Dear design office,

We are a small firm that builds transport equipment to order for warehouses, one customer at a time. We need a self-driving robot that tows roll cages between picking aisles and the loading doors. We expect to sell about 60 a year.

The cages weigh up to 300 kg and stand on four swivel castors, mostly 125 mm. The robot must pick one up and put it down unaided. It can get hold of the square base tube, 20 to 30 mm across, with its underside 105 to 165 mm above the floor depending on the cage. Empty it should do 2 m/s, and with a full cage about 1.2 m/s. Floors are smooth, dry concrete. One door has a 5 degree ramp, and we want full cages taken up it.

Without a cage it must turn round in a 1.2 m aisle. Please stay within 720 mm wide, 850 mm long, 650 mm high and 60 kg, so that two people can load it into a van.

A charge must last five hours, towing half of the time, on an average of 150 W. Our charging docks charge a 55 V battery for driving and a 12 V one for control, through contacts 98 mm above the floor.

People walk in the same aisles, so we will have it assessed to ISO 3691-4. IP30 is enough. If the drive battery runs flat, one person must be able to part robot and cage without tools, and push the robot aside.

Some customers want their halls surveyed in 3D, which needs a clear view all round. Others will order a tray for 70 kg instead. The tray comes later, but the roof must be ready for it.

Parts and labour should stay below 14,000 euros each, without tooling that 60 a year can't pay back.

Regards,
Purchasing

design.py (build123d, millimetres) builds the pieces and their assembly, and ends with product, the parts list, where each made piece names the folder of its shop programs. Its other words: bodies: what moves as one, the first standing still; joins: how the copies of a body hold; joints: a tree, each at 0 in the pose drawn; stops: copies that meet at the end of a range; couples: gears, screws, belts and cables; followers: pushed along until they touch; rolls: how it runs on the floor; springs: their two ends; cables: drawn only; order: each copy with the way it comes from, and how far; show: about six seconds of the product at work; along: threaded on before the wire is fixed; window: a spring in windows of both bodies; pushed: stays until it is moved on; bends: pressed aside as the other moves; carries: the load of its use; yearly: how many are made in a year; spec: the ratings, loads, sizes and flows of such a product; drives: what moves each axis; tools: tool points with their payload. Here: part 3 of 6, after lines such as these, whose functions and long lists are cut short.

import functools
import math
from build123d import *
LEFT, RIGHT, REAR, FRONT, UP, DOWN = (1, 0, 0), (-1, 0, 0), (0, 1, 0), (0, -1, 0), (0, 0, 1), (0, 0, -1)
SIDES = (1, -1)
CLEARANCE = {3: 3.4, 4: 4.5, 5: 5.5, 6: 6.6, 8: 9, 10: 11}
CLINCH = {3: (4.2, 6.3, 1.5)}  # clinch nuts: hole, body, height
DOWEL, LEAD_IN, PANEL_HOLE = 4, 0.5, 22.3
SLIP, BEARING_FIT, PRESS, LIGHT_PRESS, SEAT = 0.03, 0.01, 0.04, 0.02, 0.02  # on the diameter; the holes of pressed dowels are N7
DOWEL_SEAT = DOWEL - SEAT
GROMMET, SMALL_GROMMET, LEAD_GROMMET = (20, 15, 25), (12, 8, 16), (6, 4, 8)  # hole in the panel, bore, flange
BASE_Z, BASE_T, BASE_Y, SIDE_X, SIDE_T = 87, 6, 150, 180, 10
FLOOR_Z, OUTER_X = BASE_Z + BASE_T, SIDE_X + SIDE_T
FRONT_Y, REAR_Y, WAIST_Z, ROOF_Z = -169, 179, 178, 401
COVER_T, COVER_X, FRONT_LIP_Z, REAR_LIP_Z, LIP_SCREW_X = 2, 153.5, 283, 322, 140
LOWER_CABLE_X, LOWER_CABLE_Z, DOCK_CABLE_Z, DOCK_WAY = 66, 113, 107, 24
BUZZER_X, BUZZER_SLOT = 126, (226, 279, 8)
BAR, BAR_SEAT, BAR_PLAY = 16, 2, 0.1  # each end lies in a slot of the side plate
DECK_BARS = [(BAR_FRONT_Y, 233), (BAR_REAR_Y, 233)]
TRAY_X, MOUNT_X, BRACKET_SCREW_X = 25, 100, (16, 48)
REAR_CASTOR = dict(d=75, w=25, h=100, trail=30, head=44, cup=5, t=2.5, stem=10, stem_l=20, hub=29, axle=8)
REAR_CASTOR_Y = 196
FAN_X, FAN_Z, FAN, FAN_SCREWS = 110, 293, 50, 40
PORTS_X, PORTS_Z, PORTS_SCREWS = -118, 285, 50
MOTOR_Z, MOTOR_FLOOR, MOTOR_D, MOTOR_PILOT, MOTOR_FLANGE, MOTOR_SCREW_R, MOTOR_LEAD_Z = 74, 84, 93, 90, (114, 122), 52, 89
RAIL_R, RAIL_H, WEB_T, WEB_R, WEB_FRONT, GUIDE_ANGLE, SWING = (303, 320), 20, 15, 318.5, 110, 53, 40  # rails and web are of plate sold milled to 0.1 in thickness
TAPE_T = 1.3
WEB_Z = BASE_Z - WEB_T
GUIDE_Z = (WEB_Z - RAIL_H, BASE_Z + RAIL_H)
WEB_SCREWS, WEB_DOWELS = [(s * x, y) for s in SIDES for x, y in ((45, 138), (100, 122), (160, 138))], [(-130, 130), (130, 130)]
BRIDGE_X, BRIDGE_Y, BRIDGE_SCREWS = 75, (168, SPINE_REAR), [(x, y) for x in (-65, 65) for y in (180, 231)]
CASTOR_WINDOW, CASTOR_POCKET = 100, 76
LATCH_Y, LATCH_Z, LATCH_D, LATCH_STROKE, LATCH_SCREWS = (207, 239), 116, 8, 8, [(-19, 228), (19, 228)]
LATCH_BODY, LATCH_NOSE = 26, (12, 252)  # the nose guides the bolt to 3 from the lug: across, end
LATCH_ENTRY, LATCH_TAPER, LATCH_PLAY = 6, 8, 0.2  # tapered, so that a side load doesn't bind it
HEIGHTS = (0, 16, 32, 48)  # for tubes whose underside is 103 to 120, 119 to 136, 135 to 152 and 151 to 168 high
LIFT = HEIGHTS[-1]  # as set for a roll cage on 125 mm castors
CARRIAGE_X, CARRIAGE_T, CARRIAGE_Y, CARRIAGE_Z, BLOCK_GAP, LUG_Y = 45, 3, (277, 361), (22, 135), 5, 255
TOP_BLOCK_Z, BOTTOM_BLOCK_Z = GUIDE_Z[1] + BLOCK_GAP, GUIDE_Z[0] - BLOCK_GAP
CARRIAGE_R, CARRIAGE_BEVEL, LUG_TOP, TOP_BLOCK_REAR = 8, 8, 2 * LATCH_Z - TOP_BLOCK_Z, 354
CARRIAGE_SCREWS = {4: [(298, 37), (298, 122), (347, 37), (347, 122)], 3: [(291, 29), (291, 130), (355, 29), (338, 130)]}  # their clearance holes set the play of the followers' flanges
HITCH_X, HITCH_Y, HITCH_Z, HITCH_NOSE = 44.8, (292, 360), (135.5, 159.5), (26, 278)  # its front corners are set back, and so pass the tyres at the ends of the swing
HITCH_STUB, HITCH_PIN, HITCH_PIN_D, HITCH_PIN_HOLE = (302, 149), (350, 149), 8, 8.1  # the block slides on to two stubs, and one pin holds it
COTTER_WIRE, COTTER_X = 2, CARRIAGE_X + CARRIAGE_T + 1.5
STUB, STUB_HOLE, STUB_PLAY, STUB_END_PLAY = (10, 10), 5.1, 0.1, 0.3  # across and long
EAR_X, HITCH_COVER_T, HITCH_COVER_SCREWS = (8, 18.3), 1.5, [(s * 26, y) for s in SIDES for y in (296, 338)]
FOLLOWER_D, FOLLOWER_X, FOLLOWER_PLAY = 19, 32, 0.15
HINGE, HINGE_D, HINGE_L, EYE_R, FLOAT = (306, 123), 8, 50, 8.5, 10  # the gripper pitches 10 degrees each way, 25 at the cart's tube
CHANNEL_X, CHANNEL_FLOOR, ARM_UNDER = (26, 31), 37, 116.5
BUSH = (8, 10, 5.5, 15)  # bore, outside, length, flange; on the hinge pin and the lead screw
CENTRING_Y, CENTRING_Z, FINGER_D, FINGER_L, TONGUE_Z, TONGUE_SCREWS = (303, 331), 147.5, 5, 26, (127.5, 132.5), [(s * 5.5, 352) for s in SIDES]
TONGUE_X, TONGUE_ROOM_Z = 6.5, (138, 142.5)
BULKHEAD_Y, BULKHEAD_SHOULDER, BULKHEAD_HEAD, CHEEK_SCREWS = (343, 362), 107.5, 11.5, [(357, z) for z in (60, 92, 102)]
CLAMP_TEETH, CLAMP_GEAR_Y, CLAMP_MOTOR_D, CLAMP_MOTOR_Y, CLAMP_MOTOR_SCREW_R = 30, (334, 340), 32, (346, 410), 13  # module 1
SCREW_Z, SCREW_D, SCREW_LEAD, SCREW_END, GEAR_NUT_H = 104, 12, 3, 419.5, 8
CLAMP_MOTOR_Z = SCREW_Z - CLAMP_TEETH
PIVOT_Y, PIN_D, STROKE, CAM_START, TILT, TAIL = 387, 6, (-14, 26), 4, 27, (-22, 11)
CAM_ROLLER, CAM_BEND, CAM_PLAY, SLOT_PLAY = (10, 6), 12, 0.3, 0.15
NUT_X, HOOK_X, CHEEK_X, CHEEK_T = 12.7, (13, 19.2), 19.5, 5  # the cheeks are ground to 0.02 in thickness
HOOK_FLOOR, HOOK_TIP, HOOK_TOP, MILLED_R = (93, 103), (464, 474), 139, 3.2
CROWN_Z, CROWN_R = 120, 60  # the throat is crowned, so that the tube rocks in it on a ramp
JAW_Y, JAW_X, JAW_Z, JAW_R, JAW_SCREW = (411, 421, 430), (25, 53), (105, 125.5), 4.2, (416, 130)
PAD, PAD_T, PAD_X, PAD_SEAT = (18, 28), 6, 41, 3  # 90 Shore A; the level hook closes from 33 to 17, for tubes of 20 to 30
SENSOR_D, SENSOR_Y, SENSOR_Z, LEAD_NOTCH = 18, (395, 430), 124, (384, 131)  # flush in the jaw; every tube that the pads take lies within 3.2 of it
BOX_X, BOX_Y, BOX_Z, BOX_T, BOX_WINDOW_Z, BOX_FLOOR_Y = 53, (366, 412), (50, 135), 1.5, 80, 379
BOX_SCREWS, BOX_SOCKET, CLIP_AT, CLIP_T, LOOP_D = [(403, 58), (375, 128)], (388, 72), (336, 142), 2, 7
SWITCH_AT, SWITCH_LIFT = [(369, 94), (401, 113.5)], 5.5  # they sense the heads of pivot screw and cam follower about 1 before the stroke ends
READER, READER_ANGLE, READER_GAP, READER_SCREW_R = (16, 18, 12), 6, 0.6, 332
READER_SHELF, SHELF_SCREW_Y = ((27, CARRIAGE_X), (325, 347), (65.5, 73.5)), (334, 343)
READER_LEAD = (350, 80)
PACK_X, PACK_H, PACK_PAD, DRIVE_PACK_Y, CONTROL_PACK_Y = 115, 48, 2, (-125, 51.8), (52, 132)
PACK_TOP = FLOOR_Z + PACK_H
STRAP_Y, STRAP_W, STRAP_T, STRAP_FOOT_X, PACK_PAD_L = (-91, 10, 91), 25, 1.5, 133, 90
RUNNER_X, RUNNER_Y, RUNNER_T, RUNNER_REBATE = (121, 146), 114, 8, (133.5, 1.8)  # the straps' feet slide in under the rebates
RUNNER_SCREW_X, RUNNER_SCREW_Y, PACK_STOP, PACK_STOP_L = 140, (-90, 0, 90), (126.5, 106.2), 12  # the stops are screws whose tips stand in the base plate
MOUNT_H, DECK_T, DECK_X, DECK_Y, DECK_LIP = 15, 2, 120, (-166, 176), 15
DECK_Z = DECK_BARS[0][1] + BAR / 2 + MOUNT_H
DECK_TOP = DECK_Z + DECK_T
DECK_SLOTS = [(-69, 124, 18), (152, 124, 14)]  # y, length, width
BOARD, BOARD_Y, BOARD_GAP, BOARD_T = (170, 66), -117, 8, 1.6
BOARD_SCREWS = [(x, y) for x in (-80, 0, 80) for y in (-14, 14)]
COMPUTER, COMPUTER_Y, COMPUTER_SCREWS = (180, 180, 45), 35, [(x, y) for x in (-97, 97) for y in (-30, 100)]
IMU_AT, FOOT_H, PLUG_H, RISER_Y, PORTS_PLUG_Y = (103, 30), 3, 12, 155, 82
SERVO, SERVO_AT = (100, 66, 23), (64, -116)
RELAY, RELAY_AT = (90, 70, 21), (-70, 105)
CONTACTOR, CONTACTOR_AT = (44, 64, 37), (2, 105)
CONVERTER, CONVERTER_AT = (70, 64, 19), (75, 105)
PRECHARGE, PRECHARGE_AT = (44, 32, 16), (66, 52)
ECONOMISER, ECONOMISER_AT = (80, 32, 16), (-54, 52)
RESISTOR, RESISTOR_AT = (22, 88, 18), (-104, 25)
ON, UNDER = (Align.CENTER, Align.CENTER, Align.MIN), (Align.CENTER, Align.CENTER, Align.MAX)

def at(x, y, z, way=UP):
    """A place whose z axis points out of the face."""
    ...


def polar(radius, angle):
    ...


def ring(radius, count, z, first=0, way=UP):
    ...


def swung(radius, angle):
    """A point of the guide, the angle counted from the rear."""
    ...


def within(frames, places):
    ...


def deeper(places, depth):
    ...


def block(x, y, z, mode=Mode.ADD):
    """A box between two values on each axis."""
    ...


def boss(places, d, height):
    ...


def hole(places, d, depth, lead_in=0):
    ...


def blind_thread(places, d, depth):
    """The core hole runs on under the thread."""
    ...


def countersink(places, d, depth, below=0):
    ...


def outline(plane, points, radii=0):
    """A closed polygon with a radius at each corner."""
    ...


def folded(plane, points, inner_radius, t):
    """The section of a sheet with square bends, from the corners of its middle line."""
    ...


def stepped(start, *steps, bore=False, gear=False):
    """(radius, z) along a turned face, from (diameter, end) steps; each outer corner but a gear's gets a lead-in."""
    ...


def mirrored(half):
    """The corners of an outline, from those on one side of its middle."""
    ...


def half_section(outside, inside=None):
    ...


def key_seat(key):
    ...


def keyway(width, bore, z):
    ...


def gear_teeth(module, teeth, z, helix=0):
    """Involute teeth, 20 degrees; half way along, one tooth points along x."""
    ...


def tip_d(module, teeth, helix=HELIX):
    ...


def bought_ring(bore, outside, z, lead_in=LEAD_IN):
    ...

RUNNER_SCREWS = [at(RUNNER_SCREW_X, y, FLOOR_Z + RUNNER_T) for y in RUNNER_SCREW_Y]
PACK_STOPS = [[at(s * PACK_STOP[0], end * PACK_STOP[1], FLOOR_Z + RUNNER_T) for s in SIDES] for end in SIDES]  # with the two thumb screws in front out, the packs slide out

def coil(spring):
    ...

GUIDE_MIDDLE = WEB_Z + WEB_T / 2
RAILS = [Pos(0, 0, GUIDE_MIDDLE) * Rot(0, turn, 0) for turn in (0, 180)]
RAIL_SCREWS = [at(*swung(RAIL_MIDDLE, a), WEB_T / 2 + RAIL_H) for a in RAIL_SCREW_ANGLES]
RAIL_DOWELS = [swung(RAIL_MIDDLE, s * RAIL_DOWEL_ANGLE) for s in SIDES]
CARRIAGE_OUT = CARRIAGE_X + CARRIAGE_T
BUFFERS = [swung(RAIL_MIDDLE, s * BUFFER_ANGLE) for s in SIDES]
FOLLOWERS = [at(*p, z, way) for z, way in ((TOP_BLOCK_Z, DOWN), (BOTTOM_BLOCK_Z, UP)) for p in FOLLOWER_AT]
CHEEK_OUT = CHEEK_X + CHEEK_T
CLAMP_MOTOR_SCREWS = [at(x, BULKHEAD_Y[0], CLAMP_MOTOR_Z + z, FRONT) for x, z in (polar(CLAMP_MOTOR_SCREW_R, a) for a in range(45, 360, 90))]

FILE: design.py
SCREW_AXIS, MOTOR_AXIS = at(0, 0, SCREW_Z, REAR), at(0, 0, CLAMP_MOTOR_Z, REAR)  # z is the robot's y
TAIL_AT = (PIVOT_Y + TAIL[0], SCREW_Z + TAIL[1])
TAIL_TILTED = polar(math.hypot(*TAIL), math.degrees(math.atan2(TAIL[1], TAIL[0])) - TILT)
CAM_LINE = [(TAIL_AT[0] + STROKE[0] - 0.5, TAIL_AT[1]), (TAIL_AT[0] + CAM_START, TAIL_AT[1]), (PIVOT_Y + STROKE[1] + TAIL_TILTED[0] + 1, SCREW_Z + TAIL_TILTED[1] + 0.3)]
FLOAT_SLOPE = math.tan(math.radians(FLOAT))
TONGUE_FIXINGS = [at(*p, TONGUE_Z[1]) for p in TONGUE_SCREWS]
FINGERS = [at(0, y - s * FINGER_D / 2, TONGUE_Z[0]) for y, s in zip(CENTRING_Y, SIDES)]
CENTRING_SPRING = dict(wire=1.6, outer=12, active_coils=8, free_length=40, fitted_length=CENTRING_Y[1] - CENTRING_Y[0])  # its 2.2 N m hold the gripper's 1.4 level, and give way to 6 to 30 N at the tube
BED_Z = CENTRING_Z - CENTRING_SPRING["outer"] / 2
HITCH_TOP = HITCH_Z[1] + HITCH_COVER_T
HITCH_COVER_FIXINGS = [at(*p, HITCH_TOP) for p in HITCH_COVER_SCREWS]
PADS = [at(s * PAD_X, JAW_Y[2] - PAD_SEAT, (JAW_Z[0] + HOOK_TOP) / 2, REAR) for s in SIDES]
SENSOR_AT = at(0, SENSOR_Y[1], SENSOR_Z, REAR)
CLIP_X, CLIP_SCREW = CARRIAGE_OUT + CLIP_T + LOOP_D / 2, (CLIP_AT[0] - 12, CLIP_AT[1])
READER_AT = Rot(0, 0, -READER_ANGLE) * Pos(0, 0, READER_SHELF[2][1])  # y is the guide's radius
READER_SCREWS = [at(s * READER[0] / 4, READER_SCREW_R, READER[2]) for s in SIDES]
SHELF_SCREWS = [at(CARRIAGE_OUT, y, sum(READER_SHELF[2]) / 2, LEFT) for y in SHELF_SCREW_Y]


def both_sides(x, points):
    return [at(s * x, y, z, (s, 0, 0)) for s in SIDES for y, z in points]


def lifted(places):
    """The places of hitch block and gripper, at the height that is set."""
    return within([Pos(0, 0, LIFT)], places)


def pitched(y, z, angle):
    """A point of the side view, turned up about the gripper's hinge."""
    point = Vector(y - HINGE[0], z - HINGE[1]).rotate(Axis.Z, angle)
    return HINGE[0] + point.X, HINGE[1] + point.Y


def sector(inner, outer, angle, z):
    with BuildSketch(Plane.XY.offset(z)) as sketch:
        Circle(outer)
        Circle(inner, mode=Mode.SUBTRACT)
        Polygon((0, 0), swung(2 * outer, -angle), (0, 2 * outer), swung(2 * outer, angle), align=None, mode=Mode.INTERSECT)
    return sketch.sketch


def make_guide_web():
    end_out, end_in = swung(WEB_R, -GUIDE_ANGLE), swung(RAIL_R[0] - 14, -GUIDE_ANGLE)
    half = [end_out, end_in, (SIDE_X, BASE_Y - 4), (SIDE_X, WEB_FRONT)]
    with BuildPart() as web:
        with BuildSketch(Plane.XY.offset(WEB_Z)):
            with BuildLine():
                ThreePointArc((-end_out[0], end_out[1]), (0, WEB_R), end_out)
                Polyline(*half, *[(-x, y) for x, y in half[::-1]])
            make_face()
            with BuildSketch(mode=Mode.SUBTRACT) as windows:
                Circle(RAIL_R[0] - 12)
                with Locations(*[(s * (BRIDGE_X + 100), BASE_Y + 110) for s in SIDES]):
                    Rectangle(200, 204, mode=Mode.INTERSECT)
                Polygon((-SIDE_X + 12, BASE_Y), (SIDE_X - 12, BASE_Y), (end_out[0], 205), (0, 500), (-end_out[0], 205), align=None, mode=Mode.INTERSECT)
                fillet([v for v in windows.vertices()], 9)
            with Locations((0, REAR_CASTOR_Y)):
                Circle(CASTOR_WINDOW / 2, mode=Mode.SUBTRACT)
        extrude(amount=WEB_T, dir=UP)
        hole([at(*p, BASE_Z) for p in WEB_SCREWS + BRIDGE_SCREWS], 6, WEB_T)
        hole([at(*p, BASE_Z) for p in WEB_DOWELS + RAIL_DOWELS], DOWEL_SEAT, WEB_T)
        hole(within(RAILS, deeper(RAIL_SCREWS, RAIL_H)), 5, WEB_T)
    return web.part


def make_guide_rail():
    with BuildPart() as rail:
        extrude(sector(*RAIL_R, GUIDE_ANGLE, WEB_T / 2), amount=RAIL_H, dir=UP)
        countersink(RAIL_SCREWS, 5, RAIL_H)
        hole([at(*p, WEB_T / 2 + RAIL_H) for p in RAIL_DOWELS], DOWEL, RAIL_H)
        hole([at(*p, WEB_T / 2 + RAIL_H) for p in BUFFERS], 6, RAIL_H)
    return rail.part


def make_magnetic_tape():
    with BuildPart() as tape:
        extrude(sector(WEB_R, WEB_R + TAPE_T, GUIDE_ANGLE - 4, GUIDE_MIDDLE - 5), amount=10, dir=UP)
    return tape.part


def make_castor_bridge():
    with BuildPart() as bridge:
        block((-BRIDGE_X, BRIDGE_X), BRIDGE_Y, (BASE_Z, GUIDE_Z[1]))
        fillet(bridge.edges().filter_by(Axis.Z), 6)
        hole([at(0, REAR_CASTOR_Y, BASE_Z, DOWN)], CASTOR_POCKET, REAR_CASTOR["h"] - BASE_Z)
        hole([at(0, REAR_CASTOR_Y, GUIDE_Z[1])], CLEARANCE[10], RAIL_H)
        hole([at(*p, GUIDE_Z[1]) for p in BRIDGE_SCREWS], CLEARANCE[6], RAIL_H)
        hole([at(*p, GUIDE_Z[1]) for p in LATCH_SCREWS], 4, RAIL_H)
    return bridge.part


def make_latch_body():
    half, (nose_d, nose_end) = LATCH_BODY / 2, LATCH_NOSE
    with BuildPart() as body:
        block((-half, half), LATCH_Y, (GUIDE_Z[1], GUIDE_Z[1] + LATCH_BODY))
        block((-half - 11, half + 11), (LATCH_SCREWS[0][1] - 6, LATCH_SCREWS[0][1] + 6), (GUIDE_Z[1], GUIDE_Z[1] + 2))
        boss([at(0, LATCH_Y[1], LATCH_Z, REAR)], nose_d, nose_end - LATCH_Y[1])
        hole([at(*p, GUIDE_Z[1] + 2) for p in LATCH_SCREWS], CLEARANCE[4], 2)
        hole([at(0, nose_end, LATCH_Z, REAR)], LATCH_D + 0.1, nose_end - LATCH_Y[1] + 4)
        hole([at(0, LATCH_Y[1] - 4, LATCH_Z, REAR)], 10.1, 15 + LATCH_STROKE)
    return body.part


def make_latch_bolt():
    with BuildPart() as bolt:
        boss([at(0, LATCH_Y[1] - 4, LATCH_Z, FRONT)], 10, 15)
        boss([at(0, LATCH_Y[1] - 4, LATCH_Z, REAR)], LATCH_D, LUG_Y + 4 - LATCH_Y[1])
        with Locations(at(0, LUG_Y, LATCH_Z, REAR)):
            Cone(LATCH_D / 2, LATCH_D / 2 - LATCH_ENTRY * math.tan(math.radians(LATCH_TAPER)), LATCH_ENTRY, align=ON)
        chamfer(bolt.edges().sort_by(Axis.Y)[-1], 0.5)
    return bolt.part


def make_follower_stud():
    with BuildPart() as stud:
        boss([at(0, 0, 0, DOWN)], 6, 12)
        boss([at(0, 0, 0)], 12, 2)
        boss([at(0, 0, 0)], 10, 17)
        boss([at(0, 0, 16)], 13, 1.5)
        with BuildSketch(Plane.XY.offset(17.5)):
            RegularPolygon(2, 6, major_radius=False)
        extrude(amount=-4, mode=Mode.SUBTRACT)
    return stud.part


def make_follower_roller():
    flange = BLOCK_GAP - FOLLOWER_PLAY
    with BuildPart() as roller:
        revolve(outline(Plane.XZ, [(5.02, 2.05), (12, 2.05), (12, flange), (FOLLOWER_D / 2, flange), (FOLLOWER_D / 2, 16.5), (FOLLOWER_D / 2 - 0.5, 17), (6.7, 17), (6.7, 15.95), (5.02, 15.95)]))
    return roller.part


def latch_notch():
    half = [((LATCH_D + LATCH_PLAY) / 2 - y * math.tan(math.radians(LATCH_TAPER)), LUG_Y + y) for y in (-LATCH_ENTRY, LATCH_ENTRY + 3)]
    return outline(Plane.XY.offset(TOP_BLOCK_Z), mirrored(half), 2.7)


def cheek_channel():
    """It widens behind the rail for the heads of the cam followers"""
    narrow, wide = CHANNEL_X
    half = [(narrow, HINGE[0] - EYE_R - 6.5), (narrow, BULKHEAD_Y[0] - 9), (wide, BULKHEAD_Y[0] - 2), (wide, TOP_BLOCK_REAR + 8)]
    return outline(Plane.XY.offset(TOP_BLOCK_Z), mirrored(half), 5.5)


def nose_room():
    """For the noses of the cheeks at the lowest setting"""
    return outline(Plane.XY.offset(LUG_TOP), mirrored([(CHANNEL_X[0], CARRIAGE_Y[0] - 8), (CHANNEL_X[0], HINGE[0])]), 5.5)


def top_block_plan():
    """With the lug that the latch bolt enters."""
    half = [(CARRIAGE_X, TOP_BLOCK_REAR), (CARRIAGE_X, CARRIAGE_Y[0]), (32, CARRIAGE_Y[0]), (10, LUG_Y)]
    return outline(Plane.XY.offset(TOP_BLOCK_Z), mirrored(half), [0, 0, 8, 6, 6, 8, 0, 0])


def carriage_threads(upper):
    for d, depth in ((4, 11), (3, 6.5)):
        blind_thread(both_sides(CARRIAGE_X, CARRIAGE_SCREWS[d][upper::2]), d, depth)


def make_top_block():
    top = CARRIAGE_Z[1]
    with BuildPart() as part:
        block((-CARRIAGE_X, CARRIAGE_X), (CARRIAGE_Y[0], TOP_BLOCK_REAR), (TOP_BLOCK_Z, top))
        fillet(part.edges().filter_by(Axis.X).group_by(Axis.Z)[-1].sort_by(Axis.Y)[0], CARRIAGE_R)
        extrude(top_block_plan(), amount=LUG_TOP - TOP_BLOCK_Z, dir=UP)
        extrude(latch_notch(), amount=LUG_TOP - TOP_BLOCK_Z, dir=UP, mode=Mode.SUBTRACT)
        extrude(cheek_channel(), amount=top - TOP_BLOCK_Z, dir=UP, mode=Mode.SUBTRACT)
        extrude(nose_room(), amount=top - LUG_TOP, dir=UP, mode=Mode.SUBTRACT)
        blind_thread(FOLLOWERS[:4], 6, 14)
        carriage_threads(upper=True)
    return part.part


def foot_channel():
    half = [(CHEEK_OUT + 1.5, CARRIAGE_Y[0] - 8), (CHEEK_OUT + 1.5, CARRIAGE_Y[1] + 8)]
    return outline(Plane.XY.offset(BOTTOM_BLOCK_Z), mirrored(half), 7)


def make_bottom_block():
    with BuildPart() as part:
        block((-CARRIAGE_X, CARRIAGE_X), CARRIAGE_Y, (CARRIAGE_Z[0], BOTTOM_BLOCK_Z))
        chamfer(part.edges().filter_by(Axis.X).group_by(Axis.Z)[0].sort_by(Axis.Y)[0], CARRIAGE_BEVEL)
        extrude(foot_channel(), amount=BOTTOM_BLOCK_Z - CHANNEL_FLOOR, dir=DOWN, mode=Mode.SUBTRACT)
        blind_thread(FOLLOWERS[4:], 6, 14)
        carriage_threads(upper=False)
    return part.part

def hitch_plan(z=HITCH_Z[0]):
    nose_x, nose_y = HITCH_NOSE
    half = [(HITCH_X, HITCH_Y[1]), (HITCH_X, HITCH_Y[0]), (nose_x, nose_y)]
    return outline(Plane.XY.offset(z), mirrored(half), [2, 4, 6, 6, 4, 2])


def ear_plan():
    """The two ears carry the hinge pin between the cheeks"""
    return outline(Plane.XY.offset(HITCH_Z[0]), mirrored([(EAR_X[1], HINGE[0] + s * (EYE_R + 1.5)) for s in SIDES]), 1)


def tongue_rooms():
    spans = [(EAR_X[0], CENTRING_Y[0] - 16, BULKHEAD_Y[0] + 6), (BULKHEAD_HEAD + 1.5, CENTRING_Y[1] + 2, HITCH_Y[1] + 8)]
    return [outline(Plane.XY.offset(z), mirrored([(x, front), (x, rear)]), 5.5) for z, (x, front, rear) in zip(TONGUE_ROOM_Z, spans)]


def spring_bed():
    """The centring spring's bed, and a groove across each end that gives it a flat seat"""
    (front, rear), wide, top = CENTRING_Y, CENTRING_SPRING["outer"] + 0.6, Plane.XY.offset(HITCH_Z[1])
    with BuildSketch(top) as grooves:
        with Locations((0, front + MILLED_R), (0, rear - MILLED_R)):
            SlotOverall(wide + 2 * MILLED_R, 2 * MILLED_R)
    return [outline(top, mirrored([(wide / 2, front + 1), (wide / 2, rear - 1)]), MILLED_R), *grooves.sketch.faces()]


def stub_slot(s):
    """Open to the front, with a flared mouth"""
    (y, z), half = HITCH_STUB, (STUB[0] + STUB_PLAY) / 2
    line = [(y + half + 1, z - half), (y + half + 1, z + half), (y - 5, z + half), (y - 16, z + half + 1.5), (HITCH_NOSE[1] - 5, z + half + 1.5),
            (HITCH_NOSE[1] - 5, z - half - 1.5), (y - 16, z - half - 1.5), (y - 5, z - half)]
    return outline(Plane.YZ.offset(s * HITCH_X), line, [4.2, 4.2, 0, 0, 4.2, 4.2, 0, 0])


def finger_slot():
    half = [(FINGER_D / 2 + 0.5, CENTRING_Y[0] - FINGER_D - 7), (FINGER_D / 2 + 0.5, CENTRING_Y[1] + FINGER_D + 6.5)]
    return outline(Plane.XY.offset(HITCH_Z[1]), mirrored(half), 2.9)


def make_hitch_block():
    """The gripper hangs on its ears, and stops against its underside both ways. With the hitch pin out it slides off to the rear, and the robot is free of the cart."""
    (low, top), ears = HITCH_Z, HINGE[1] - EYE_R
    with BuildPart() as part:
        extrude(hitch_plan(), amount=top - low, dir=UP)
        extrude(ear_plan(), amount=low - ears, dir=DOWN)
        for room, roof in zip(tongue_rooms(), TONGUE_ROOM_Z):
            extrude(room, amount=roof - ears, dir=DOWN, mode=Mode.SUBTRACT)
        for pocket in spring_bed():
            extrude(pocket, amount=top - BED_Z, dir=DOWN, mode=Mode.SUBTRACT)
        extrude(finger_slot(), amount=top - low, dir=DOWN, mode=Mode.SUBTRACT)
        for s in SIDES:
            extrude(stub_slot(s), amount=STUB[1] + STUB_END_PLAY, dir=(-s, 0, 0), mode=Mode.SUBTRACT)
        hole([at(EAR_X[1], *HINGE, LEFT)], HINGE_D - SEAT, 2 * EAR_X[1])
        hole([at(-HITCH_X, *HITCH_PIN, RIGHT)], HITCH_PIN_HOLE, 2 * HITCH_X, LEAD_IN)
        blind_thread(deeper(HITCH_COVER_FIXINGS, HITCH_COVER_T), 3, 8)
    return part.part


def make_hitch_cover():
    with BuildPart() as cover:
        extrude(hitch_plan(HITCH_Z[1]), amount=HITCH_COVER_T, dir=UP)
        hole(HITCH_COVER_FIXINGS, CLEARANCE[3], HITCH_COVER_T)
    return cover.part


def make_hitch_stub():
    return bought_ring(5, STUB[0], (0, STUB[1]))


def make_hitch_pin():
    tip, shank = -2 * CARRIAGE_OUT - 8, (HITCH_PIN_D - SLIP) / 2
    with BuildPart() as pin:
        revolve(outline(Plane.XZ, [(0, tip), (shank - 1, tip), (shank, tip + 2), (shank, 0), (7, 0), (7, 3), (5, 6), (5, 14), (11, 17), (11, 21), (0, 21)], [0] * 8 + [1, 1, 0]))
        hole([at(shank, 0, -CARRIAGE_OUT - COTTER_X, LEFT)], COTTER_WIRE + 0.5, HITCH_PIN_D)
    return pin.part


def make_hitch_cotter():
    """Its straight leg stands in the pin's cross hole, and the other springs round the pin"""
    round_pin = (HITCH_PIN_D + COTTER_WIRE) / 2
    with BuildPart() as cotter:
        with BuildLine() as wire:
            FilletPolyline((0, -14), (0, 26), (9, 26), (9, 17), (3.2, 6.5), (round_pin, 0), (3.2, -6.5), (7, -13), radius=3.5)
        with BuildSketch(Plane.XZ.offset(14)) as section:
            Circle(COTTER_WIRE / 2)
        sweep(section.sketch, wire.wire())
    return cotter.part


def make_carriage_side():
    """About its middle plane; the same plate serves both sides. It has a hole for stub and pin at each height."""
    (front, rear), low, top, (under, over), deep = CARRIAGE_Y, CARRIAGE_Z[0], HITCH_TOP + HEIGHTS[-1], (GUIDE_Z[0] - 2, GUIDE_Z[1] + 2), RAIL_R[1] + 4
    line = [(front + CARRIAGE_BEVEL, low), (rear, low), (rear, top), (HITCH_Y[0], top), (HITCH_Y[0], CARRIAGE_Z[1]), (front, CARRIAGE_Z[1]), (front, over), (deep, over), (deep, under), (front, under),
            (front, low + CARRIAGE_BEVEL)]
    face = lambda points: [at(CARRIAGE_T / 2, y, z, LEFT) for y, z in points]
    with BuildPart() as plate:
        extrude(outline(Plane.YZ, line, [1, 1, 3, CARRIAGE_R, 4, CARRIAGE_R, 1, 2, 2, 1, 1]), amount=CARRIAGE_T / 2, both=True)
        for d, points in CARRIAGE_SCREWS.items():
            hole(face(points), CLEARANCE[d], CARRIAGE_T)
        hole(face([(HITCH_STUB[0], HITCH_STUB[1] + lift) for lift in HEIGHTS]), STUB_HOLE, CARRIAGE_T)
        hole(face([(HITCH_PIN[0], HITCH_PIN[1] + lift) for lift in HEIGHTS]), HITCH_PIN_HOLE, CARRIAGE_T)
        hole(face([CLIP_SCREW]), 4, CARRIAGE_T)
        hole(face([READER_LEAD]), LEAD_GROMMET[0], CARRIAGE_T)
        with BuildSketch(Plane.YZ):  # the reader's gap is set in these
            with Locations(*[(y, sum(READER_SHELF[2]) / 2) for y in SHELF_SCREW_Y]):
                SlotCenterToCenter(1.6, CLEARANCE[3])
        extrude(amount=CARRIAGE_T / 2, both=True, mode=Mode.SUBTRACT)
    return plate.part


def make_reader_shelf():
    with BuildPart() as shelf:
        block(*READER_SHELF)
        hole(within([READER_AT], deeper(READER_SCREWS, READER[2])), 3, READER_SHELF[2][1] - READER_SHELF[2][0])
        blind_thread(deeper(SHELF_SCREWS, CARRIAGE_T), 3, 8.5)
    return shelf.part


def make_bulkhead():
    front, rear = BULKHEAD_Y
    half = [(CHEEK_X, BOX_Z[0]), (CHEEK_X, BULKHEAD_SHOULDER), (BULKHEAD_HEAD, BULKHEAD_SHOULDER), (BULKHEAD_HEAD, TONGUE_Z[0])]
    with BuildPart() as part:
        extrude(outline(Plane.XZ.offset(-front), mirrored(half), [0, 0, MILLED_R, 0, 0, MILLED_R, 0, 0]), amount=rear - front, dir=REAR)
        hole([at(0, rear, CLAMP_MOTOR_Z, REAR)], CLAMP_MOTOR_D + 0.4, rear - CLAMP_MOTOR_Y[0])
        hole([at(0, rear, CLAMP_MOTOR_Z, REAR)], 19, rear - front)
        hole([at(0, rear, SCREW_Z, REAR)], BUSH[1], rear - front)
        hole([at(0, front, SCREW_Z, FRONT)], 16.2, 5)
        hole(CLAMP_MOTOR_SCREWS, CLEARANCE[3], CLAMP_MOTOR_Y[0] - front)
        blind_thread(both_sides(CHEEK_X, CHEEK_SCREWS) + deeper(TONGUE_FIXINGS, TONGUE_Z[1] - TONGUE_Z[0]), 4, 8.5)
    return part.part


def make_spring_tongue():
    """Its two fingers stand at the ends of the centring spring, and squeeze it either way"""
    low, top = TONGUE_Z
    half = [(BULKHEAD_HEAD, TONGUE_SCREWS[0][1] + 7), (BULKHEAD_HEAD, BULKHEAD_Y[0]), (TONGUE_X, BULKHEAD_Y[0] - 8), (TONGUE_X, CENTRING_Y[0] - FINGER_D - 4)]
    with BuildPart() as tongue:
        extrude(outline(Plane.XY.offset(low), mirrored(half), [3, 4, 4, 5, 5, 4, 4, 3]), amount=top - low, dir=UP)
        countersink(TONGUE_FIXINGS, 4, top - low)
        hole(deeper(FINGERS, low - top), FINGER_D - SEAT, top - low)
    return tongue.part


def make_centring_spring():
    return coil(CENTRING_SPRING)


def cheek_slots():
    """The straight one guides the hook's pivot; the closed cam drives its tail both ways."""
    with BuildLine() as cam:
        FilletPolyline(*CAM_LINE, radius=CAM_BEND)
    with BuildSketch(Plane.YZ) as slots:
        add(Face(cam.wire().offset_2d((CAM_ROLLER[0] + CAM_PLAY) / 2)))
        with Locations((PIVOT_Y + sum(STROKE) / 2, SCREW_Z)):
            SlotCenterToCenter(STROKE[1] - STROKE[0], PIN_D + SLOT_PLAY)
    return slots.sketch


def make_cam_cheek(t=CHEEK_T):
    """About its middle plane. It hangs on the hinge pin by its eye; pitched down its nose lies under the hitch block, pitched up its arm. Its front is raked to clear the carriage's followers"""
    front, (low, top), rear, arm_top = BULKHEAD_Y[0], BOX_Z, BOX_Y[1] - 3, HINGE[1] + EYE_R
    nose, roof = pitched(HITCH_NOSE[1] + 1, HITCH_Z[0], FLOAT), pitched(HITCH_Y[1], HITCH_Z[0], -FLOAT)
    arm = [(BOX_Y[0], roof[1] - (BOX_Y[0] - roof[0]) * FLOAT_SLOPE), (roof[0] - (arm_top - roof[1]) / FLOAT_SLOPE, arm_top), (nose[0] + (arm_top - nose[1]) / FLOAT_SLOPE, arm_top), nose,
           (nose[0], nose[1] - 4.5), (HINGE[0] - 12, HINGE[1]), (HINGE[0] - 6, ARM_UNDER + 2), (HINGE[0], ARM_UNDER), (front, ARM_UNDER)]
    line = [*arm, (front, SCREW_Z), (front + (SCREW_Z - low) * FLOAT_SLOPE, low + 4), (rear, low + 4), (rear, 88), (JAW_Y[1], 98), (JAW_Y[1], top), (BOX_Y[0], top)]
    with BuildPart() as cheek:
        extrude(outline(Plane.YZ, line, [1, 0, 0, 0, 1, 5, 0, 0, 3, 5, 3, 3, 3, 3, JAW_R + 0.3, 1]), amount=t / 2, both=True)
        boss([at(-t / 2, *HINGE, LEFT)], 2 * EYE_R, t)
        extrude(cheek_slots(), amount=t / 2, both=True, mode=Mode.SUBTRACT)
        with BuildSketch(Plane.YZ):  # for the leads of the motor and the cart sensor
            with Locations((BOX_SOCKET[0], CLAMP_MOTOR_Z)):
                RectangleRounded(22, 26, 5)
            with Locations((LEAD_NOTCH[0], top)):
                RectangleRounded(6, 2 * (top - LEAD_NOTCH[1]), 1.5)
        extrude(amount=t / 2, both=True, mode=Mode.SUBTRACT)
        hole([at(t / 2, *HINGE, LEFT)], BUSH[1], t)
        hole([at(t / 2, *p, LEFT) for p in [*CHEEK_SCREWS, JAW_SCREW]], CLEARANCE[4], t)
        hole([at(t / 2, *p, LEFT) for p in BOX_SCREWS + SWITCH_AT], 3, t)
    return cheek.part


def hook_gap():
    """The nut and its screw lie between the arms."""
    return outline(Plane.XY, mirrored([(HOOK_X[0], TAIL_AT[0] - 14), (HOOK_X[0], HOOK_TIP[0] - 12)]), 6.5)


def hook_outline(corner=MILLED_R):
    (under, floor), (throat, tip), (tail_y, tail_z) = HOOK_FLOOR, HOOK_TIP, TAIL_AT
    crest = throat - CROWN_R * (math.hypot(1, FLOAT_SLOPE) - 1)
    crown = [(crest + abs(z - CROWN_Z) * FLOAT_SLOPE, z) for z in (HOOK_TOP, CROWN_Z, floor)]  # the lower flank undercuts the corner, which so clears a low tube
    line = [(tail_y - 6, tail_z + 6), (tail_y - 6, tail_z - 6), (PIVOT_Y - 7, tail_z - 6), (PIVOT_Y - 7, SCREW_Z - 7), (PIVOT_Y + 12, under), (tip, under), (tip, HOOK_TOP),
            *crown, (PIVOT_Y + 14, floor), (tail_y + 8, tail_z + 6)]
    return outline(Plane.YZ, line, [5.5, 5.5, corner, 6.5, 20, 8, 2, 4, CROWN_R, corner, 20, 10])


def make_hook():
    outer = HOOK_X[1]
    with BuildPart() as hook:
        extrude(hook_outline(), amount=outer, both=True)
        extrude(hook_gap(), amount=HOOK_TOP, dir=UP, mode=Mode.SUBTRACT)
        hole([at(outer, PIVOT_Y, SCREW_Z, LEFT)], PIN_D, 2 * outer)
        hole([at(outer, *TAIL_AT, LEFT)], 5, 2 * outer)
    return hook.part


def make_cam_stud():
    wide = CAM_ROLLER[1]
    with BuildPart() as stud:
        boss([at(0, 0, 0, DOWN)], 5, 6)
        boss([at(0, 0, 0)], 7.5, 0.25)
        boss([at(0, 0, 0)], 6, wide + 0.35)
        boss([at(0, 0, wide + 0.35)], 8.5, 3)
        key_socket(3, wide + 3.35, 2.5)
    return stud.part


def make_cam_roller():
    return bought_ring(6.04, CAM_ROLLER[0], (0.3, CAM_ROLLER[1] + 0.3), 0.2)


def jaw_plan():
    half = [(JAW_X[0], BOX_Y[0]), (JAW_X[0], JAW_Y[1]), (JAW_X[1], JAW_Y[1]), (JAW_X[1], JAW_Y[2])]
    return outline(Plane.XY.offset(JAW_Z[0]), mirrored(half), [1, 5.2, 2, 2, 2, 2, 5.2, 1])


def jaw_rebate(x):
    """The room for a cheek."""
    return outline(Plane.YZ.offset(x), [(JAW_Y[0] - 10, BOX_Z[1]), (JAW_Y[0] - 10, JAW_Z[1] - 10), (JAW_Y[1], JAW_Z[1] - 10), (JAW_Y[1], BOX_Z[1])], JAW_R)


def pad_outline(play=0):
    with BuildSketch() as sketch:
        RectangleRounded(PAD[0] + play, PAD[1] + play, MILLED_R)
    return sketch.sketch


def make_jaw():
    """Its beam bears on the cheeks' ends, and the pads sit in pockets."""
    (front, back, face), (low, under), wide = JAW_Y, JAW_Z, (-JAW_X[1], JAW_X[1])
    with BuildPart() as jaw:
        extrude(jaw_plan(), amount=HOOK_TOP - low, dir=UP)
        block(wide, (BOX_Y[0], back), (low, under), Mode.SUBTRACT)
        block(wide, (BOX_Y[0], front), (low, BOX_Z[1]), Mode.SUBTRACT)
        for s in SIDES:
            extrude(jaw_rebate(s * CHEEK_X), amount=JAW_X[1] - CHEEK_X, dir=(s, 0, 0), mode=Mode.SUBTRACT)
        for pad in PADS:
            extrude(pad * pad_outline(play=0.2), amount=PAD_SEAT, dir=REAR, mode=Mode.SUBTRACT)
        hole([at(0, face, SENSOR_Z, REAR)], SENSOR_D, face - front)  # M18 x 1
        blind_thread(both_sides(CHEEK_X, [JAW_SCREW]), 4, 8)
    return jaw.part


def make_jaw_pad():
    with BuildPart() as pad:
        extrude(pad_outline(), amount=PAD_T, dir=UP)
    return pad.part


def make_cart_sensor():
    with BuildPart() as sensor:
        boss([at(0, 0, 0, DOWN)], SENSOR_D, SENSOR_Y[1] - SENSOR_Y[0])
        chamfer(sensor.edges().filter_by(GeomType.CIRCLE), LEAD_IN)
    return sensor.part


def make_gripper_box():
    t, (low, top), (front, back) = BOX_T, BOX_Z, BOX_Y
    side, rear, corner, wide = BOX_X - t / 2, back - t / 2, 2 * t, JAW_X[0] + 0.4
    with BuildPart() as box:
        extrude(folded(Plane.XY.offset(low + corner), [(-side, front), (-side, rear), (side, rear), (side, front)], t, t), amount=top - low - 2 * corner, dir=UP)
        extrude(folded(Plane.YZ, [(BOX_FLOOR_Y, low + t / 2), (rear, low + t / 2), (rear, top - t / 2), (front, top - t / 2)], t, t), amount=BOX_X - corner - t, both=True)
        for y, z in ((BOX_FLOOR_Y, low), (front, top - t)):  # the flanges widen to close the corners
            block((-BOX_X, BOX_X), (y, back - corner - t), (z, z + t))
        extrude(outline(Plane.XZ.offset(-back), mirrored([(wide, BOX_WINDOW_Z), (wide, top)]), [3, 0, 0, 3]), amount=back - front, dir=FRONT, mode=Mode.SUBTRACT)
        extrude(outline(Plane.XZ.offset(-back), mirrored([(wide + 4.6, SCREW_Z - 8), (wide + 4.6, SCREW_Z + 8)]), 3), amount=t, dir=FRONT, mode=Mode.SUBTRACT)  # the pivot screws' heads pass here
        hole(both_sides(BOX_X, BOX_SCREWS), CLEARANCE[3], t)
        hole([at(BOX_X, *BOX_SOCKET, LEFT)], 16.2, t)
    return box.part


CLAMP_GEAR = (stepped(CLAMP_GEAR_Y[0], (tip_d(1, CLAMP_TEETH, 0), CLAMP_GEAR_Y[1]), (14, BULKHEAD_Y[0]), gear=True), stepped(CLAMP_GEAR_Y[0], (8, BULKHEAD_Y[0]), bore=True))
CLAMP_KEY = (2, 8, 8, CLAMP_GEAR_Y[0] + 4.5)
CLAMP_SHAFTS = [SCREW_AXIS * Rot(0, 0, 90), MOTOR_AXIS * Rot(0, 0, 90 + 180 / CLAMP_TEETH)]


def make_clamp_gear():
    with BuildPart() as gear:
        add(gear_teeth(1, CLAMP_TEETH, CLAMP_GEAR_Y))
        revolve(half_section([p for p in CLAMP_GEAR[0] if p[0] <= 7]))
        revolve(half_section(CLAMP_GEAR[1]), mode=Mode.SUBTRACT)
        keyway(CLAMP_KEY[0], CLAMP_KEY[2], (CLAMP_GEAR_Y[0], BULKHEAD_Y[0]))
    return gear.part


def make_lead_screw():
    with BuildPart() as screw:
        revolve(half_section(stepped(CLAMP_GEAR_Y[0] - GEAR_NUT_H, (8, BULKHEAD_Y[0]), (8 - SLIP, BULKHEAD_Y[1] + 1.1), (SCREW_D, SCREW_END))))
        key_seat(CLAMP_KEY)
        key_socket(4, CLAMP_GEAR_Y[0] - GEAR_NUT_H + 4, 4)  # off the robot, 11 turns of a hexagon key open the hook
    return screw.part


def make_lead_nut():
    with BuildPart() as nut:
        block((-NUT_X, NUT_X), (PIVOT_Y - 7.5, PIVOT_Y + 7.5), (SCREW_Z - 9, SCREW_Z + 9))
        chamfer(nut.edges().filter_by(Axis.Y), 2)
        hole([at(0, PIVOT_Y + 7.5, SCREW_Z, REAR)], SCREW_D + 0.1, 15)
        hole(both_sides(NUT_X, [(PIVOT_Y, SCREW_Z)]), 5, 6.2)
    return nut.part


def make_pivot_screw():
    shoulder = CHEEK_OUT + 0.2 - NUT_X
    with BuildPart() as screw:
        boss([at(0, 0, 0)], 10, 4.5)
        boss([at(0, 0, 0, DOWN)], PIN_D - SLIP, shoulder)
        boss([at(0, 0, 0, DOWN)], 5, shoulder + 5.5)
        key_socket(3, 4.5, 2.5)
    return screw.part


def make_clamp_motor():
    front, rear = CLAMP_MOTOR_Y
    with BuildPart() as motor:
        boss([at(0, 0, front)], CLAMP_MOTOR_D, 34)
        boss([at(0, 0, front)], CLAMP_MOTOR_D - 1, rear - front)
        boss([at(0, 0, front, DOWN)], 19 - SLIP, 3)
        hole(ring(CLAMP_MOTOR_SCREW_R, 4, front, 45, DOWN), 3, 7)
        hole([at(0, 0, front - 3, DOWN)], 8.1, 10)
        hole([at(0, 0, front + 7, DOWN)], 12.1, 3.1)
    return motor.part


def make_clamp_motor_shaft():
    with BuildPart() as shaft:
        boss([at(0, 0, CLAMP_GEAR_Y[0])], 8 - SLIP, CLAMP_MOTOR_Y[0] + 8 - CLAMP_GEAR_Y[0])
        boss([at(0, 0, CLAMP_MOTOR_Y[0] + 7.05)], 12, 3)
        key_seat(CLAMP_KEY)
    return shaft.part


def make_flanged_bush():
    bore, outside, length, flange = BUSH
    with BuildPart() as bush:
        add(bought_ring(bore + SLIP, outside, (1 - length, 0), 0))
        add(bought_ring(bore + SLIP, flange, (0, 1), 0))
    return bush.part


def make_limit_switch():
    with BuildPart() as switch:
        block((-5, 5), (-6, 14), (0, 6))
        chamfer(switch.edges().filter_by(Axis.Y), 0.6)
        hole([at(0, 0, 6)], CLEARANCE[3], 6)
    return switch.part


def make_tape_reader():
    """It stands square to the tape"""
    (wide, deep, high), face = READER, WEB_R + TAPE_T + READER_GAP
    with BuildPart() as reader:
        block((-wide / 2, wide / 2), (face, face + deep), (0, high))
        hole(READER_SCREWS, CLEARANCE[3], high)
    return reader.part


def make_box_socket():
    """With its plug."""
    with BuildPart() as socket:
        nut_body(19, 3.5)
        boss([at(0, 0, 0, DOWN)], 16, 8)
        boss([at(0, 0, 0)], 18.5, 15)
        boss([at(0, 0, 0)], 13, 24)
    return socket.part


def make_box_standoff():
    length = BOX_X - BOX_T - CHEEK_OUT
    with BuildPart() as standoff:
        nut_body(5.5, length)
        boss([at(0, 0, 0, DOWN)], 3, CHEEK_T - 0.5)
        hole([at(0, 0, length)], 3, 8)
    return standoff.part


def make_cable_clip():
    """On the carriage's left side; the cable runs upright through it."""
    (y, z), face = CLIP_AT, CARRIAGE_OUT
    with BuildPart() as clip:
        block((face, face + CLIP_T), (CLIP_SCREW[0] - 5, y), (z - 5, z + 5))
        boss([at(CLIP_X, y, z - 5)], LOOP_D + 2 * CLIP_T - 0.2, 10)
        hole([at(CLIP_X, y, z + 5)], LOOP_D, 10)
        hole([at(face + CLIP_T, *CLIP_SCREW, LEFT)], CLEARANCE[4], CLIP_T)
    return clip.part


# ---------------------------------------------------------------- electrics

SERVOS = [Pos(s * SERVO_AT[0], SERVO_AT[1], DECK_Z) * Rot(0, 0, 90 - 90 * s) for s in SIDES]
SERVO_PLUGS = dict(motor=(MOTOR_LEAD_Z - SERVO_AT[0], 0), encoder=(-29, 0), supply=(0, 0), bus=(-29, 20), enable=(-29, -20), resistor=(0, -20), logic=(0, 20))
RELAY_ROWS = {-17: ("brakes", "right enable", "left enable", "precharge"), 0: ("gripper", "", "reset", "scanner"), 17: ("stop", "bus", "supply", "coil")}
RELAY_PLUGS = {name: (x, y) for y, row in RELAY_ROWS.items() for name, x in zip(row, (-33, -11, 11, 33)) if name}
CONTACTOR_PLUGS = dict(right=(-11, -16), left=(11, -16), coil=(-11, 16), supply=(11, 16), tap=(11, 0), precharge=(-11, 0))
CONVERTER_PLUGS = dict(supply=(-18, 0), enable=(-15, -16), scanner=(15, -16), relay=(-18, 16), sensors=(-1.5, 16), left=(15, 0), right=(15, 16))
PRECHARGE_PLUGS = dict(link=(-10, 0), coil=(10, 0))
ECONOMISER_PLUGS = dict(zip(("safety", "battery", "right", "left", "key"), ((x, 0) for x in range(-30, 31, 15))))
HUNG = [(SERVOS[0], SERVO), (SERVOS[1], SERVO), (Pos(*RELAY_AT, DECK_Z), RELAY), (Pos(*CONTACTOR_AT, DECK_Z), CONTACTOR), (Pos(*CONVERTER_AT, DECK_Z), CONVERTER),
        (Pos(*PRECHARGE_AT, DECK_Z), PRECHARGE), (Pos(*ECONOMISER_AT, DECK_Z), ECONOMISER)]
COMPUTER_Z = DECK_TOP + FOOT_H + 1
COMPUTER_ROWS = {12: ("scanner", "safety", "rear scanner", "sensor supply", "lidar", "bus", "inertial"), 30: ("", "power", "right aerial", "rear camera", "left aerial", "board", "camera")}
COMPUTER_PLUGS = {name: (x, COMPUTER_Z + z) for z, row in COMPUTER_ROWS.items() for name, x in zip(row, (-75, -50, -22, 0, 22, 50, 75)) if name}
BOARD_Z = DECK_TOP + BOARD_GAP
BOARD_ROWS = {25: {"button": -76, "battery": -63, "computer": -48, "stop": -35, "gripper": -11, "latch": 15, "beacon": 30, "converter": 41, "usb": 54}, -25: {"right light": -68, "fan": 30, "buzzer": 50, "left light": 68}}
BOARD_PLUGS = {name: (x, y) for y, row in BOARD_ROWS.items() for name, x in row.items()}
DRIVE_PACK_PLUG, CONTROL_PACK_PLUGS = (2, -113), dict(out=(-62, 62), release=(-38, 62), charge=(-10, 62))  # each at its pack's front edge, and they pass between the motors
MOUNTS = [at(s * MOUNT_X, y, z + BAR / 2) for y, z in DECK_BARS for s in SIDES]
IMU_SCREWS = [(IMU_AT[0], IMU_AT[1] + s * 18) for s in SIDES]
RESISTOR_SCREWS = [(RESISTOR_AT[0], RESISTOR_AT[1] + s * (RESISTOR[1] / 2 - 4)) for s in SIDES]
DECK_NUTS = COMPUTER_SCREWS + IMU_SCREWS + RESISTOR_SCREWS


def feet(size):
    return [(x * (size[0] / 2 - 6), y * (size[1] / 2 - 6)) for x in SIDES for y in SIDES]


HUNG_SCREWS = [place * at(*p, DECK_T) for place, size in HUNG for p in feet(size)]


def plugs(places, width=14):
    """Sockets with their keyed plugs latched in."""
    with Locations(*places):
        Box(width, 12, 5, align=ON)
        Box(width - 3, 9, PLUG_H, align=ON)
        with Locations((0, 5, 0)):
            Box(4, 2, PLUG_H - 2, align=ON)


def hung_unit(size, sockets):
    """A cased unit that hangs under the deck on four tapped feet."""
    with BuildPart() as unit:
        with Locations((0, 0, -FOOT_H)):
            Box(*size, align=UNDER)
        fillet(unit.edges().filter_by(Axis.Z), 3)
        chamfer(unit.edges().group_by(Axis.Z)[0], 1.5)
        boss([at(*p, 0, DOWN) for p in feet(size)], 8, FOOT_H)
        hole([at(*p, 0) for p in feet(size)], 3, 8)
        plugs([at(*p, -FOOT_H - size[2], DOWN) for p in sockets.values()])
    return unit.part


def make_servo_drive():
    return hung_unit(SERVO, SERVO_PLUGS)


def make_safety_relay():
    return hung_unit(RELAY, RELAY_PLUGS)


def make_contactor():
    return hung_unit(CONTACTOR, CONTACTOR_PLUGS)


def make_converter():
    return hung_unit(CONVERTER, CONVERTER_PLUGS)


def make_precharge_unit():
    return hung_unit(PRECHARGE, PRECHARGE_PLUGS)


def make_brake_controller():
    return hung_unit(ECONOMISER, ECONOMISER_PLUGS)


def make_computer():
    wide, deep, high = COMPUTER
    with BuildPart() as computer:
        with Locations((0, COMPUTER_Y, COMPUTER_Z)):
            Box(*COMPUTER, align=ON)
        fillet(computer.edges().filter_by(Axis.Z), 4)
        with Locations(*[(x, COMPUTER_Y, COMPUTER_Z + high) for x in range(-76, 77, 8)]):  # cooling fins
            Box(5, deep - 16, 6, align=UNDER, mode=Mode.SUBTRACT)
        for x, y in COMPUTER_SCREWS:
            block((math.copysign(wide / 2 - 6, x), math.copysign(wide / 2, x)), (y - 8, y + 8), (DECK_TOP, COMPUTER_Z))
            block((x - 7, x + 7), (y - 8, y + 8), (DECK_TOP, DECK_TOP + 2))
        hole([at(*p, DECK_TOP + 2) for p in COMPUTER_SCREWS], CLEARANCE[3], 2)
        plugs([at(x, COMPUTER_Y + deep / 2, z, REAR) for x, z in COMPUTER_PLUGS.values()] + [at(-wide / 2, PORTS_PLUG_Y, PORTS_Z, RIGHT)])
    return computer.part


def make_inertial_unit():
    x, y = IMU_AT
    with BuildPart() as unit:
        block((x - 11, x + 11), (y - 23, y + 23), (DECK_TOP, DECK_TOP + 2))
        block((x - 11, x + 11), (y - 13, y + 13), (DECK_TOP, DECK_TOP + 11))
        hole([at(*p, DECK_TOP + 2) for p in IMU_SCREWS], CLEARANCE[3], 2)
        plugs([at(x, y, DECK_TOP + 11)])
    return unit.part


def make_braking_resistor():
    """The deck is its heat sink."""
    (wide, long, high), (x, y) = RESISTOR, RESISTOR_AT
    with BuildPart() as resistor:
        block((x - wide / 2, x + wide / 2), (y - long / 2 + 8, y + long / 2 - 8), (DECK_TOP, DECK_TOP + high))
        chamfer(resistor.edges().filter_by(Axis.Y).group_by(Axis.Z)[-1], 3)
        block((x - wide / 2, x + wide / 2), (y - long / 2, y + long / 2), (DECK_TOP, DECK_TOP + 2))
        hole([at(*p, DECK_TOP + 2) for p in RESISTOR_SCREWS], CLEARANCE[3], 2)
    return resistor.part


def make_deck():
    (front, rear), t = DECK_Y, DECK_T
    with BuildPart() as deck:
        with BuildSketch(Plane.XY.offset(DECK_Z)):
            with Locations((0, (front + rear) / 2)):
                RectangleRounded(2 * (DECK_X - 3 * t), rear - front, 3)
        extrude(amount=t)
        side, top = DECK_X - t / 2, DECK_Z + DECK_LIP
        extrude(folded(Plane.XZ.offset(-front - 22), [(-side, top), (-side, DECK_Z + t / 2), (side, DECK_Z + t / 2), (side, top)], t, t), amount=rear - front - 48, dir=REAR)
        for y, length, width in DECK_SLOTS:
            with BuildSketch(Plane.XY.offset(DECK_Z)):
                with Locations((0, y)):
                    SlotOverall(length + 2, width + 2)
            extrude(amount=t, mode=Mode.SUBTRACT)
        hole(deeper(MOUNTS, -MOUNT_H - t), CLEARANCE[4], t)
        hole(HUNG_SCREWS, CLEARANCE[3], t)
        hole([at(*p, DECK_TOP) for p in DECK_NUTS + [(x, y + BOARD_Y) for x, y in BOARD_SCREWS]], CLINCH[3][0], t)
    return deck.part


def make_edging(opening):
    """Round a clear opening in 2 mm sheet."""
    with BuildPart() as edging:
        for z, grow, height in ((-1, 3, 1), (0, 1, 2), (2, 3, 1)):
            with BuildSketch(Plane.XY.offset(z)):
                add(opening)
                offset(amount=grow)
                add(opening, mode=Mode.SUBTRACT)
            extrude(amount=height)
    return edging.part


def make_control_board():
    with BuildPart() as board:
        with BuildSketch():
            RectangleRounded(*BOARD, 3)
        extrude(amount=BOARD_T)
        hole([at(*p, BOARD_T) for p in BOARD_SCREWS], 3.2, BOARD_T)
    return board.part


def battery(y, sockets):
    """Each strap lies in a groove of the case, on its pad."""
    with BuildPart() as pack:
        block((-PACK_X, PACK_X), y, (PACK_TOP - PACK_H, PACK_TOP))
        chamfer(pack.edges().filter_by(Axis.Y).group_by(Axis.Z)[-1], 3)
        for strap in STRAP_Y:
            if y[0] < strap < y[1]:
                block((-PACK_X, PACK_X), (strap - STRAP_W / 2 - 0.3, strap + STRAP_W / 2 + 0.3), (PACK_TOP - STRAP_T - PACK_PAD, PACK_TOP), Mode.SUBTRACT)
        plugs(sockets, 18)
    return pack.part


def make_drive_battery():
    return battery(DRIVE_PACK_Y, [at(*DRIVE_PACK_PLUG, PACK_TOP), at(LOWER_CABLE_X, DRIVE_PACK_Y[0], LOWER_CABLE_Z - 3, FRONT)])


def make_control_battery():
    return battery(CONTROL_PACK_Y, [at(*p, PACK_TOP) for p in CONTROL_PACK_PLUGS.values()])


def make_battery_pad():
    """Foam, squeezed by a third."""
    with BuildPart() as pad:
        with BuildSketch():
            RectangleRounded(PACK_PAD_L, STRAP_W - 1, 4)
        extrude(amount=1.5 * PACK_PAD)
    return pad.part


def make_battery_strap():
    t = STRAP_T
    half = [(STRAP_FOOT_X, FLOOR_Z + t / 2), (PACK_X + t, FLOOR_Z + t / 2), (PACK_X + t, PACK_TOP - t / 2)]
    with BuildPart() as strap:
        extrude(folded(Plane.XZ, half + [(-x, z) for x, z in half[::-1]], t, t), amount=STRAP_W / 2, both=True)
    return strap.part


def make_pack_runner():
    """The left one; turned round it is the right."""
    (inner, outer), (back, high), ends = RUNNER_X, RUNNER_REBATE, (-RUNNER_Y, RUNNER_Y)
    with BuildPart() as runner:
        block(RUNNER_X, ends, (FLOOR_Z, FLOOR_Z + RUNNER_T))
        block((inner, back), ends, (FLOOR_Z, FLOOR_Z + high), Mode.SUBTRACT)
        hole(RUNNER_SCREWS, CLEARANCE[5], RUNNER_T)
        hole([stops[0] for stops in PACK_STOPS], 5, RUNNER_T)
    return runner.part

def make_thumb_screw():
    with BuildPart() as screw:
        revolve(outline(Plane.XZ, [(0, -PACK_STOP_L), (2, -PACK_STOP_L), (2.5, 0.5 - PACK_STOP_L), (2.5, 0), (4, 0), (4, 7), (8, 7.5), (8, 11.5), (0, 11.5)]))
    return screw.part


def make_fan_frame():
    with BuildPart() as frame:
        with BuildSketch():
            RectangleRounded(FAN, FAN, 3)
        extrude(amount=10)
        hole([at(0, 0, 10)], FAN - 3, 10)
        for turn in (45, 135):
            with Locations(Rot(0, 0, turn)):
                Box(FAN - 2, 2.5, 1.5, align=ON)
        boss([at(0, 0, 0)], 20, 1.5)
        boss([at(0, 0, 0)], 4, 7)
        boss([at(0, 0, 6)], 6, 1)
        hole([at(x * FAN_SCREWS / 2, y * FAN_SCREWS / 2, 10) for x in SIDES for y in SIDES], 2.3, 10)
    return frame.part


def make_fan_rotor():
    with BuildPart() as rotor:
        boss([at(0, 0, 1.7)], 20, 7.8)
        with Locations(*[Rot(0, 0, 360 * k / 7) * Pos(15.5, 0, 5.6) * Rot(35, 0, 0) for k in range(7)]):
            Box(13.5, 10, 0.8)
        hole([at(0, 0, 5.9)], 4.1, 5)
        hole([at(0, 0, 7.1)], 6.2, 1.2)
    return rotor.part


def make_service_ports():
    """One Ethernet and two USB sockets; they look out through the rear panel."""
    with BuildPart() as ports:
        block((-PORTS_SCREWS / 2 - 5, PORTS_SCREWS / 2 + 5), (-12, 12), (-COVER_T - 7, -COVER_T))
        block((-18.5, 18.5), (-9.5, 9.5), (-COVER_T - 20, 2))
        block((-16, -2), (-6, 6), (-10, 2), Mode.SUBTRACT)
        for y in (-4.2, 4.2):
            block((2, 15), (y - 2.5, y + 2.5), (-8, 2), Mode.SUBTRACT)
        hole([at(s * PORTS_SCREWS / 2, 0, -COVER_T) for s in SIDES], 3, 7)
    return ports.part


def make_buzzer():
    with BuildPart() as buzzer:
        block((BUZZER_X - 8, BUZZER_X + 8), (FRONT_Y + COVER_T, FRONT_Y + 12), (DECK_BARS[0][1] + BAR / 2 + 1, BUZZER_SLOT[1] + 4))
        fillet(buzzer.edges().filter_by(Axis.Y), 3)
    return buzzer.part


# ---------------------------------------------------------------- small standard parts

def key_socket(flats, top, depth):
    with BuildSketch(Plane.XY.offset(top)) as socket:
        RegularPolygon(flats / 2, 6, major_radius=False)
    extrude(socket.sketch, amount=-depth, mode=Mode.SUBTRACT)


def nut_body(flats, height):
    with BuildSketch() as hexagon:
        RegularPolygon(flats / 2, 6, major_radius=False)
    extrude(hexagon.sketch, amount=height)
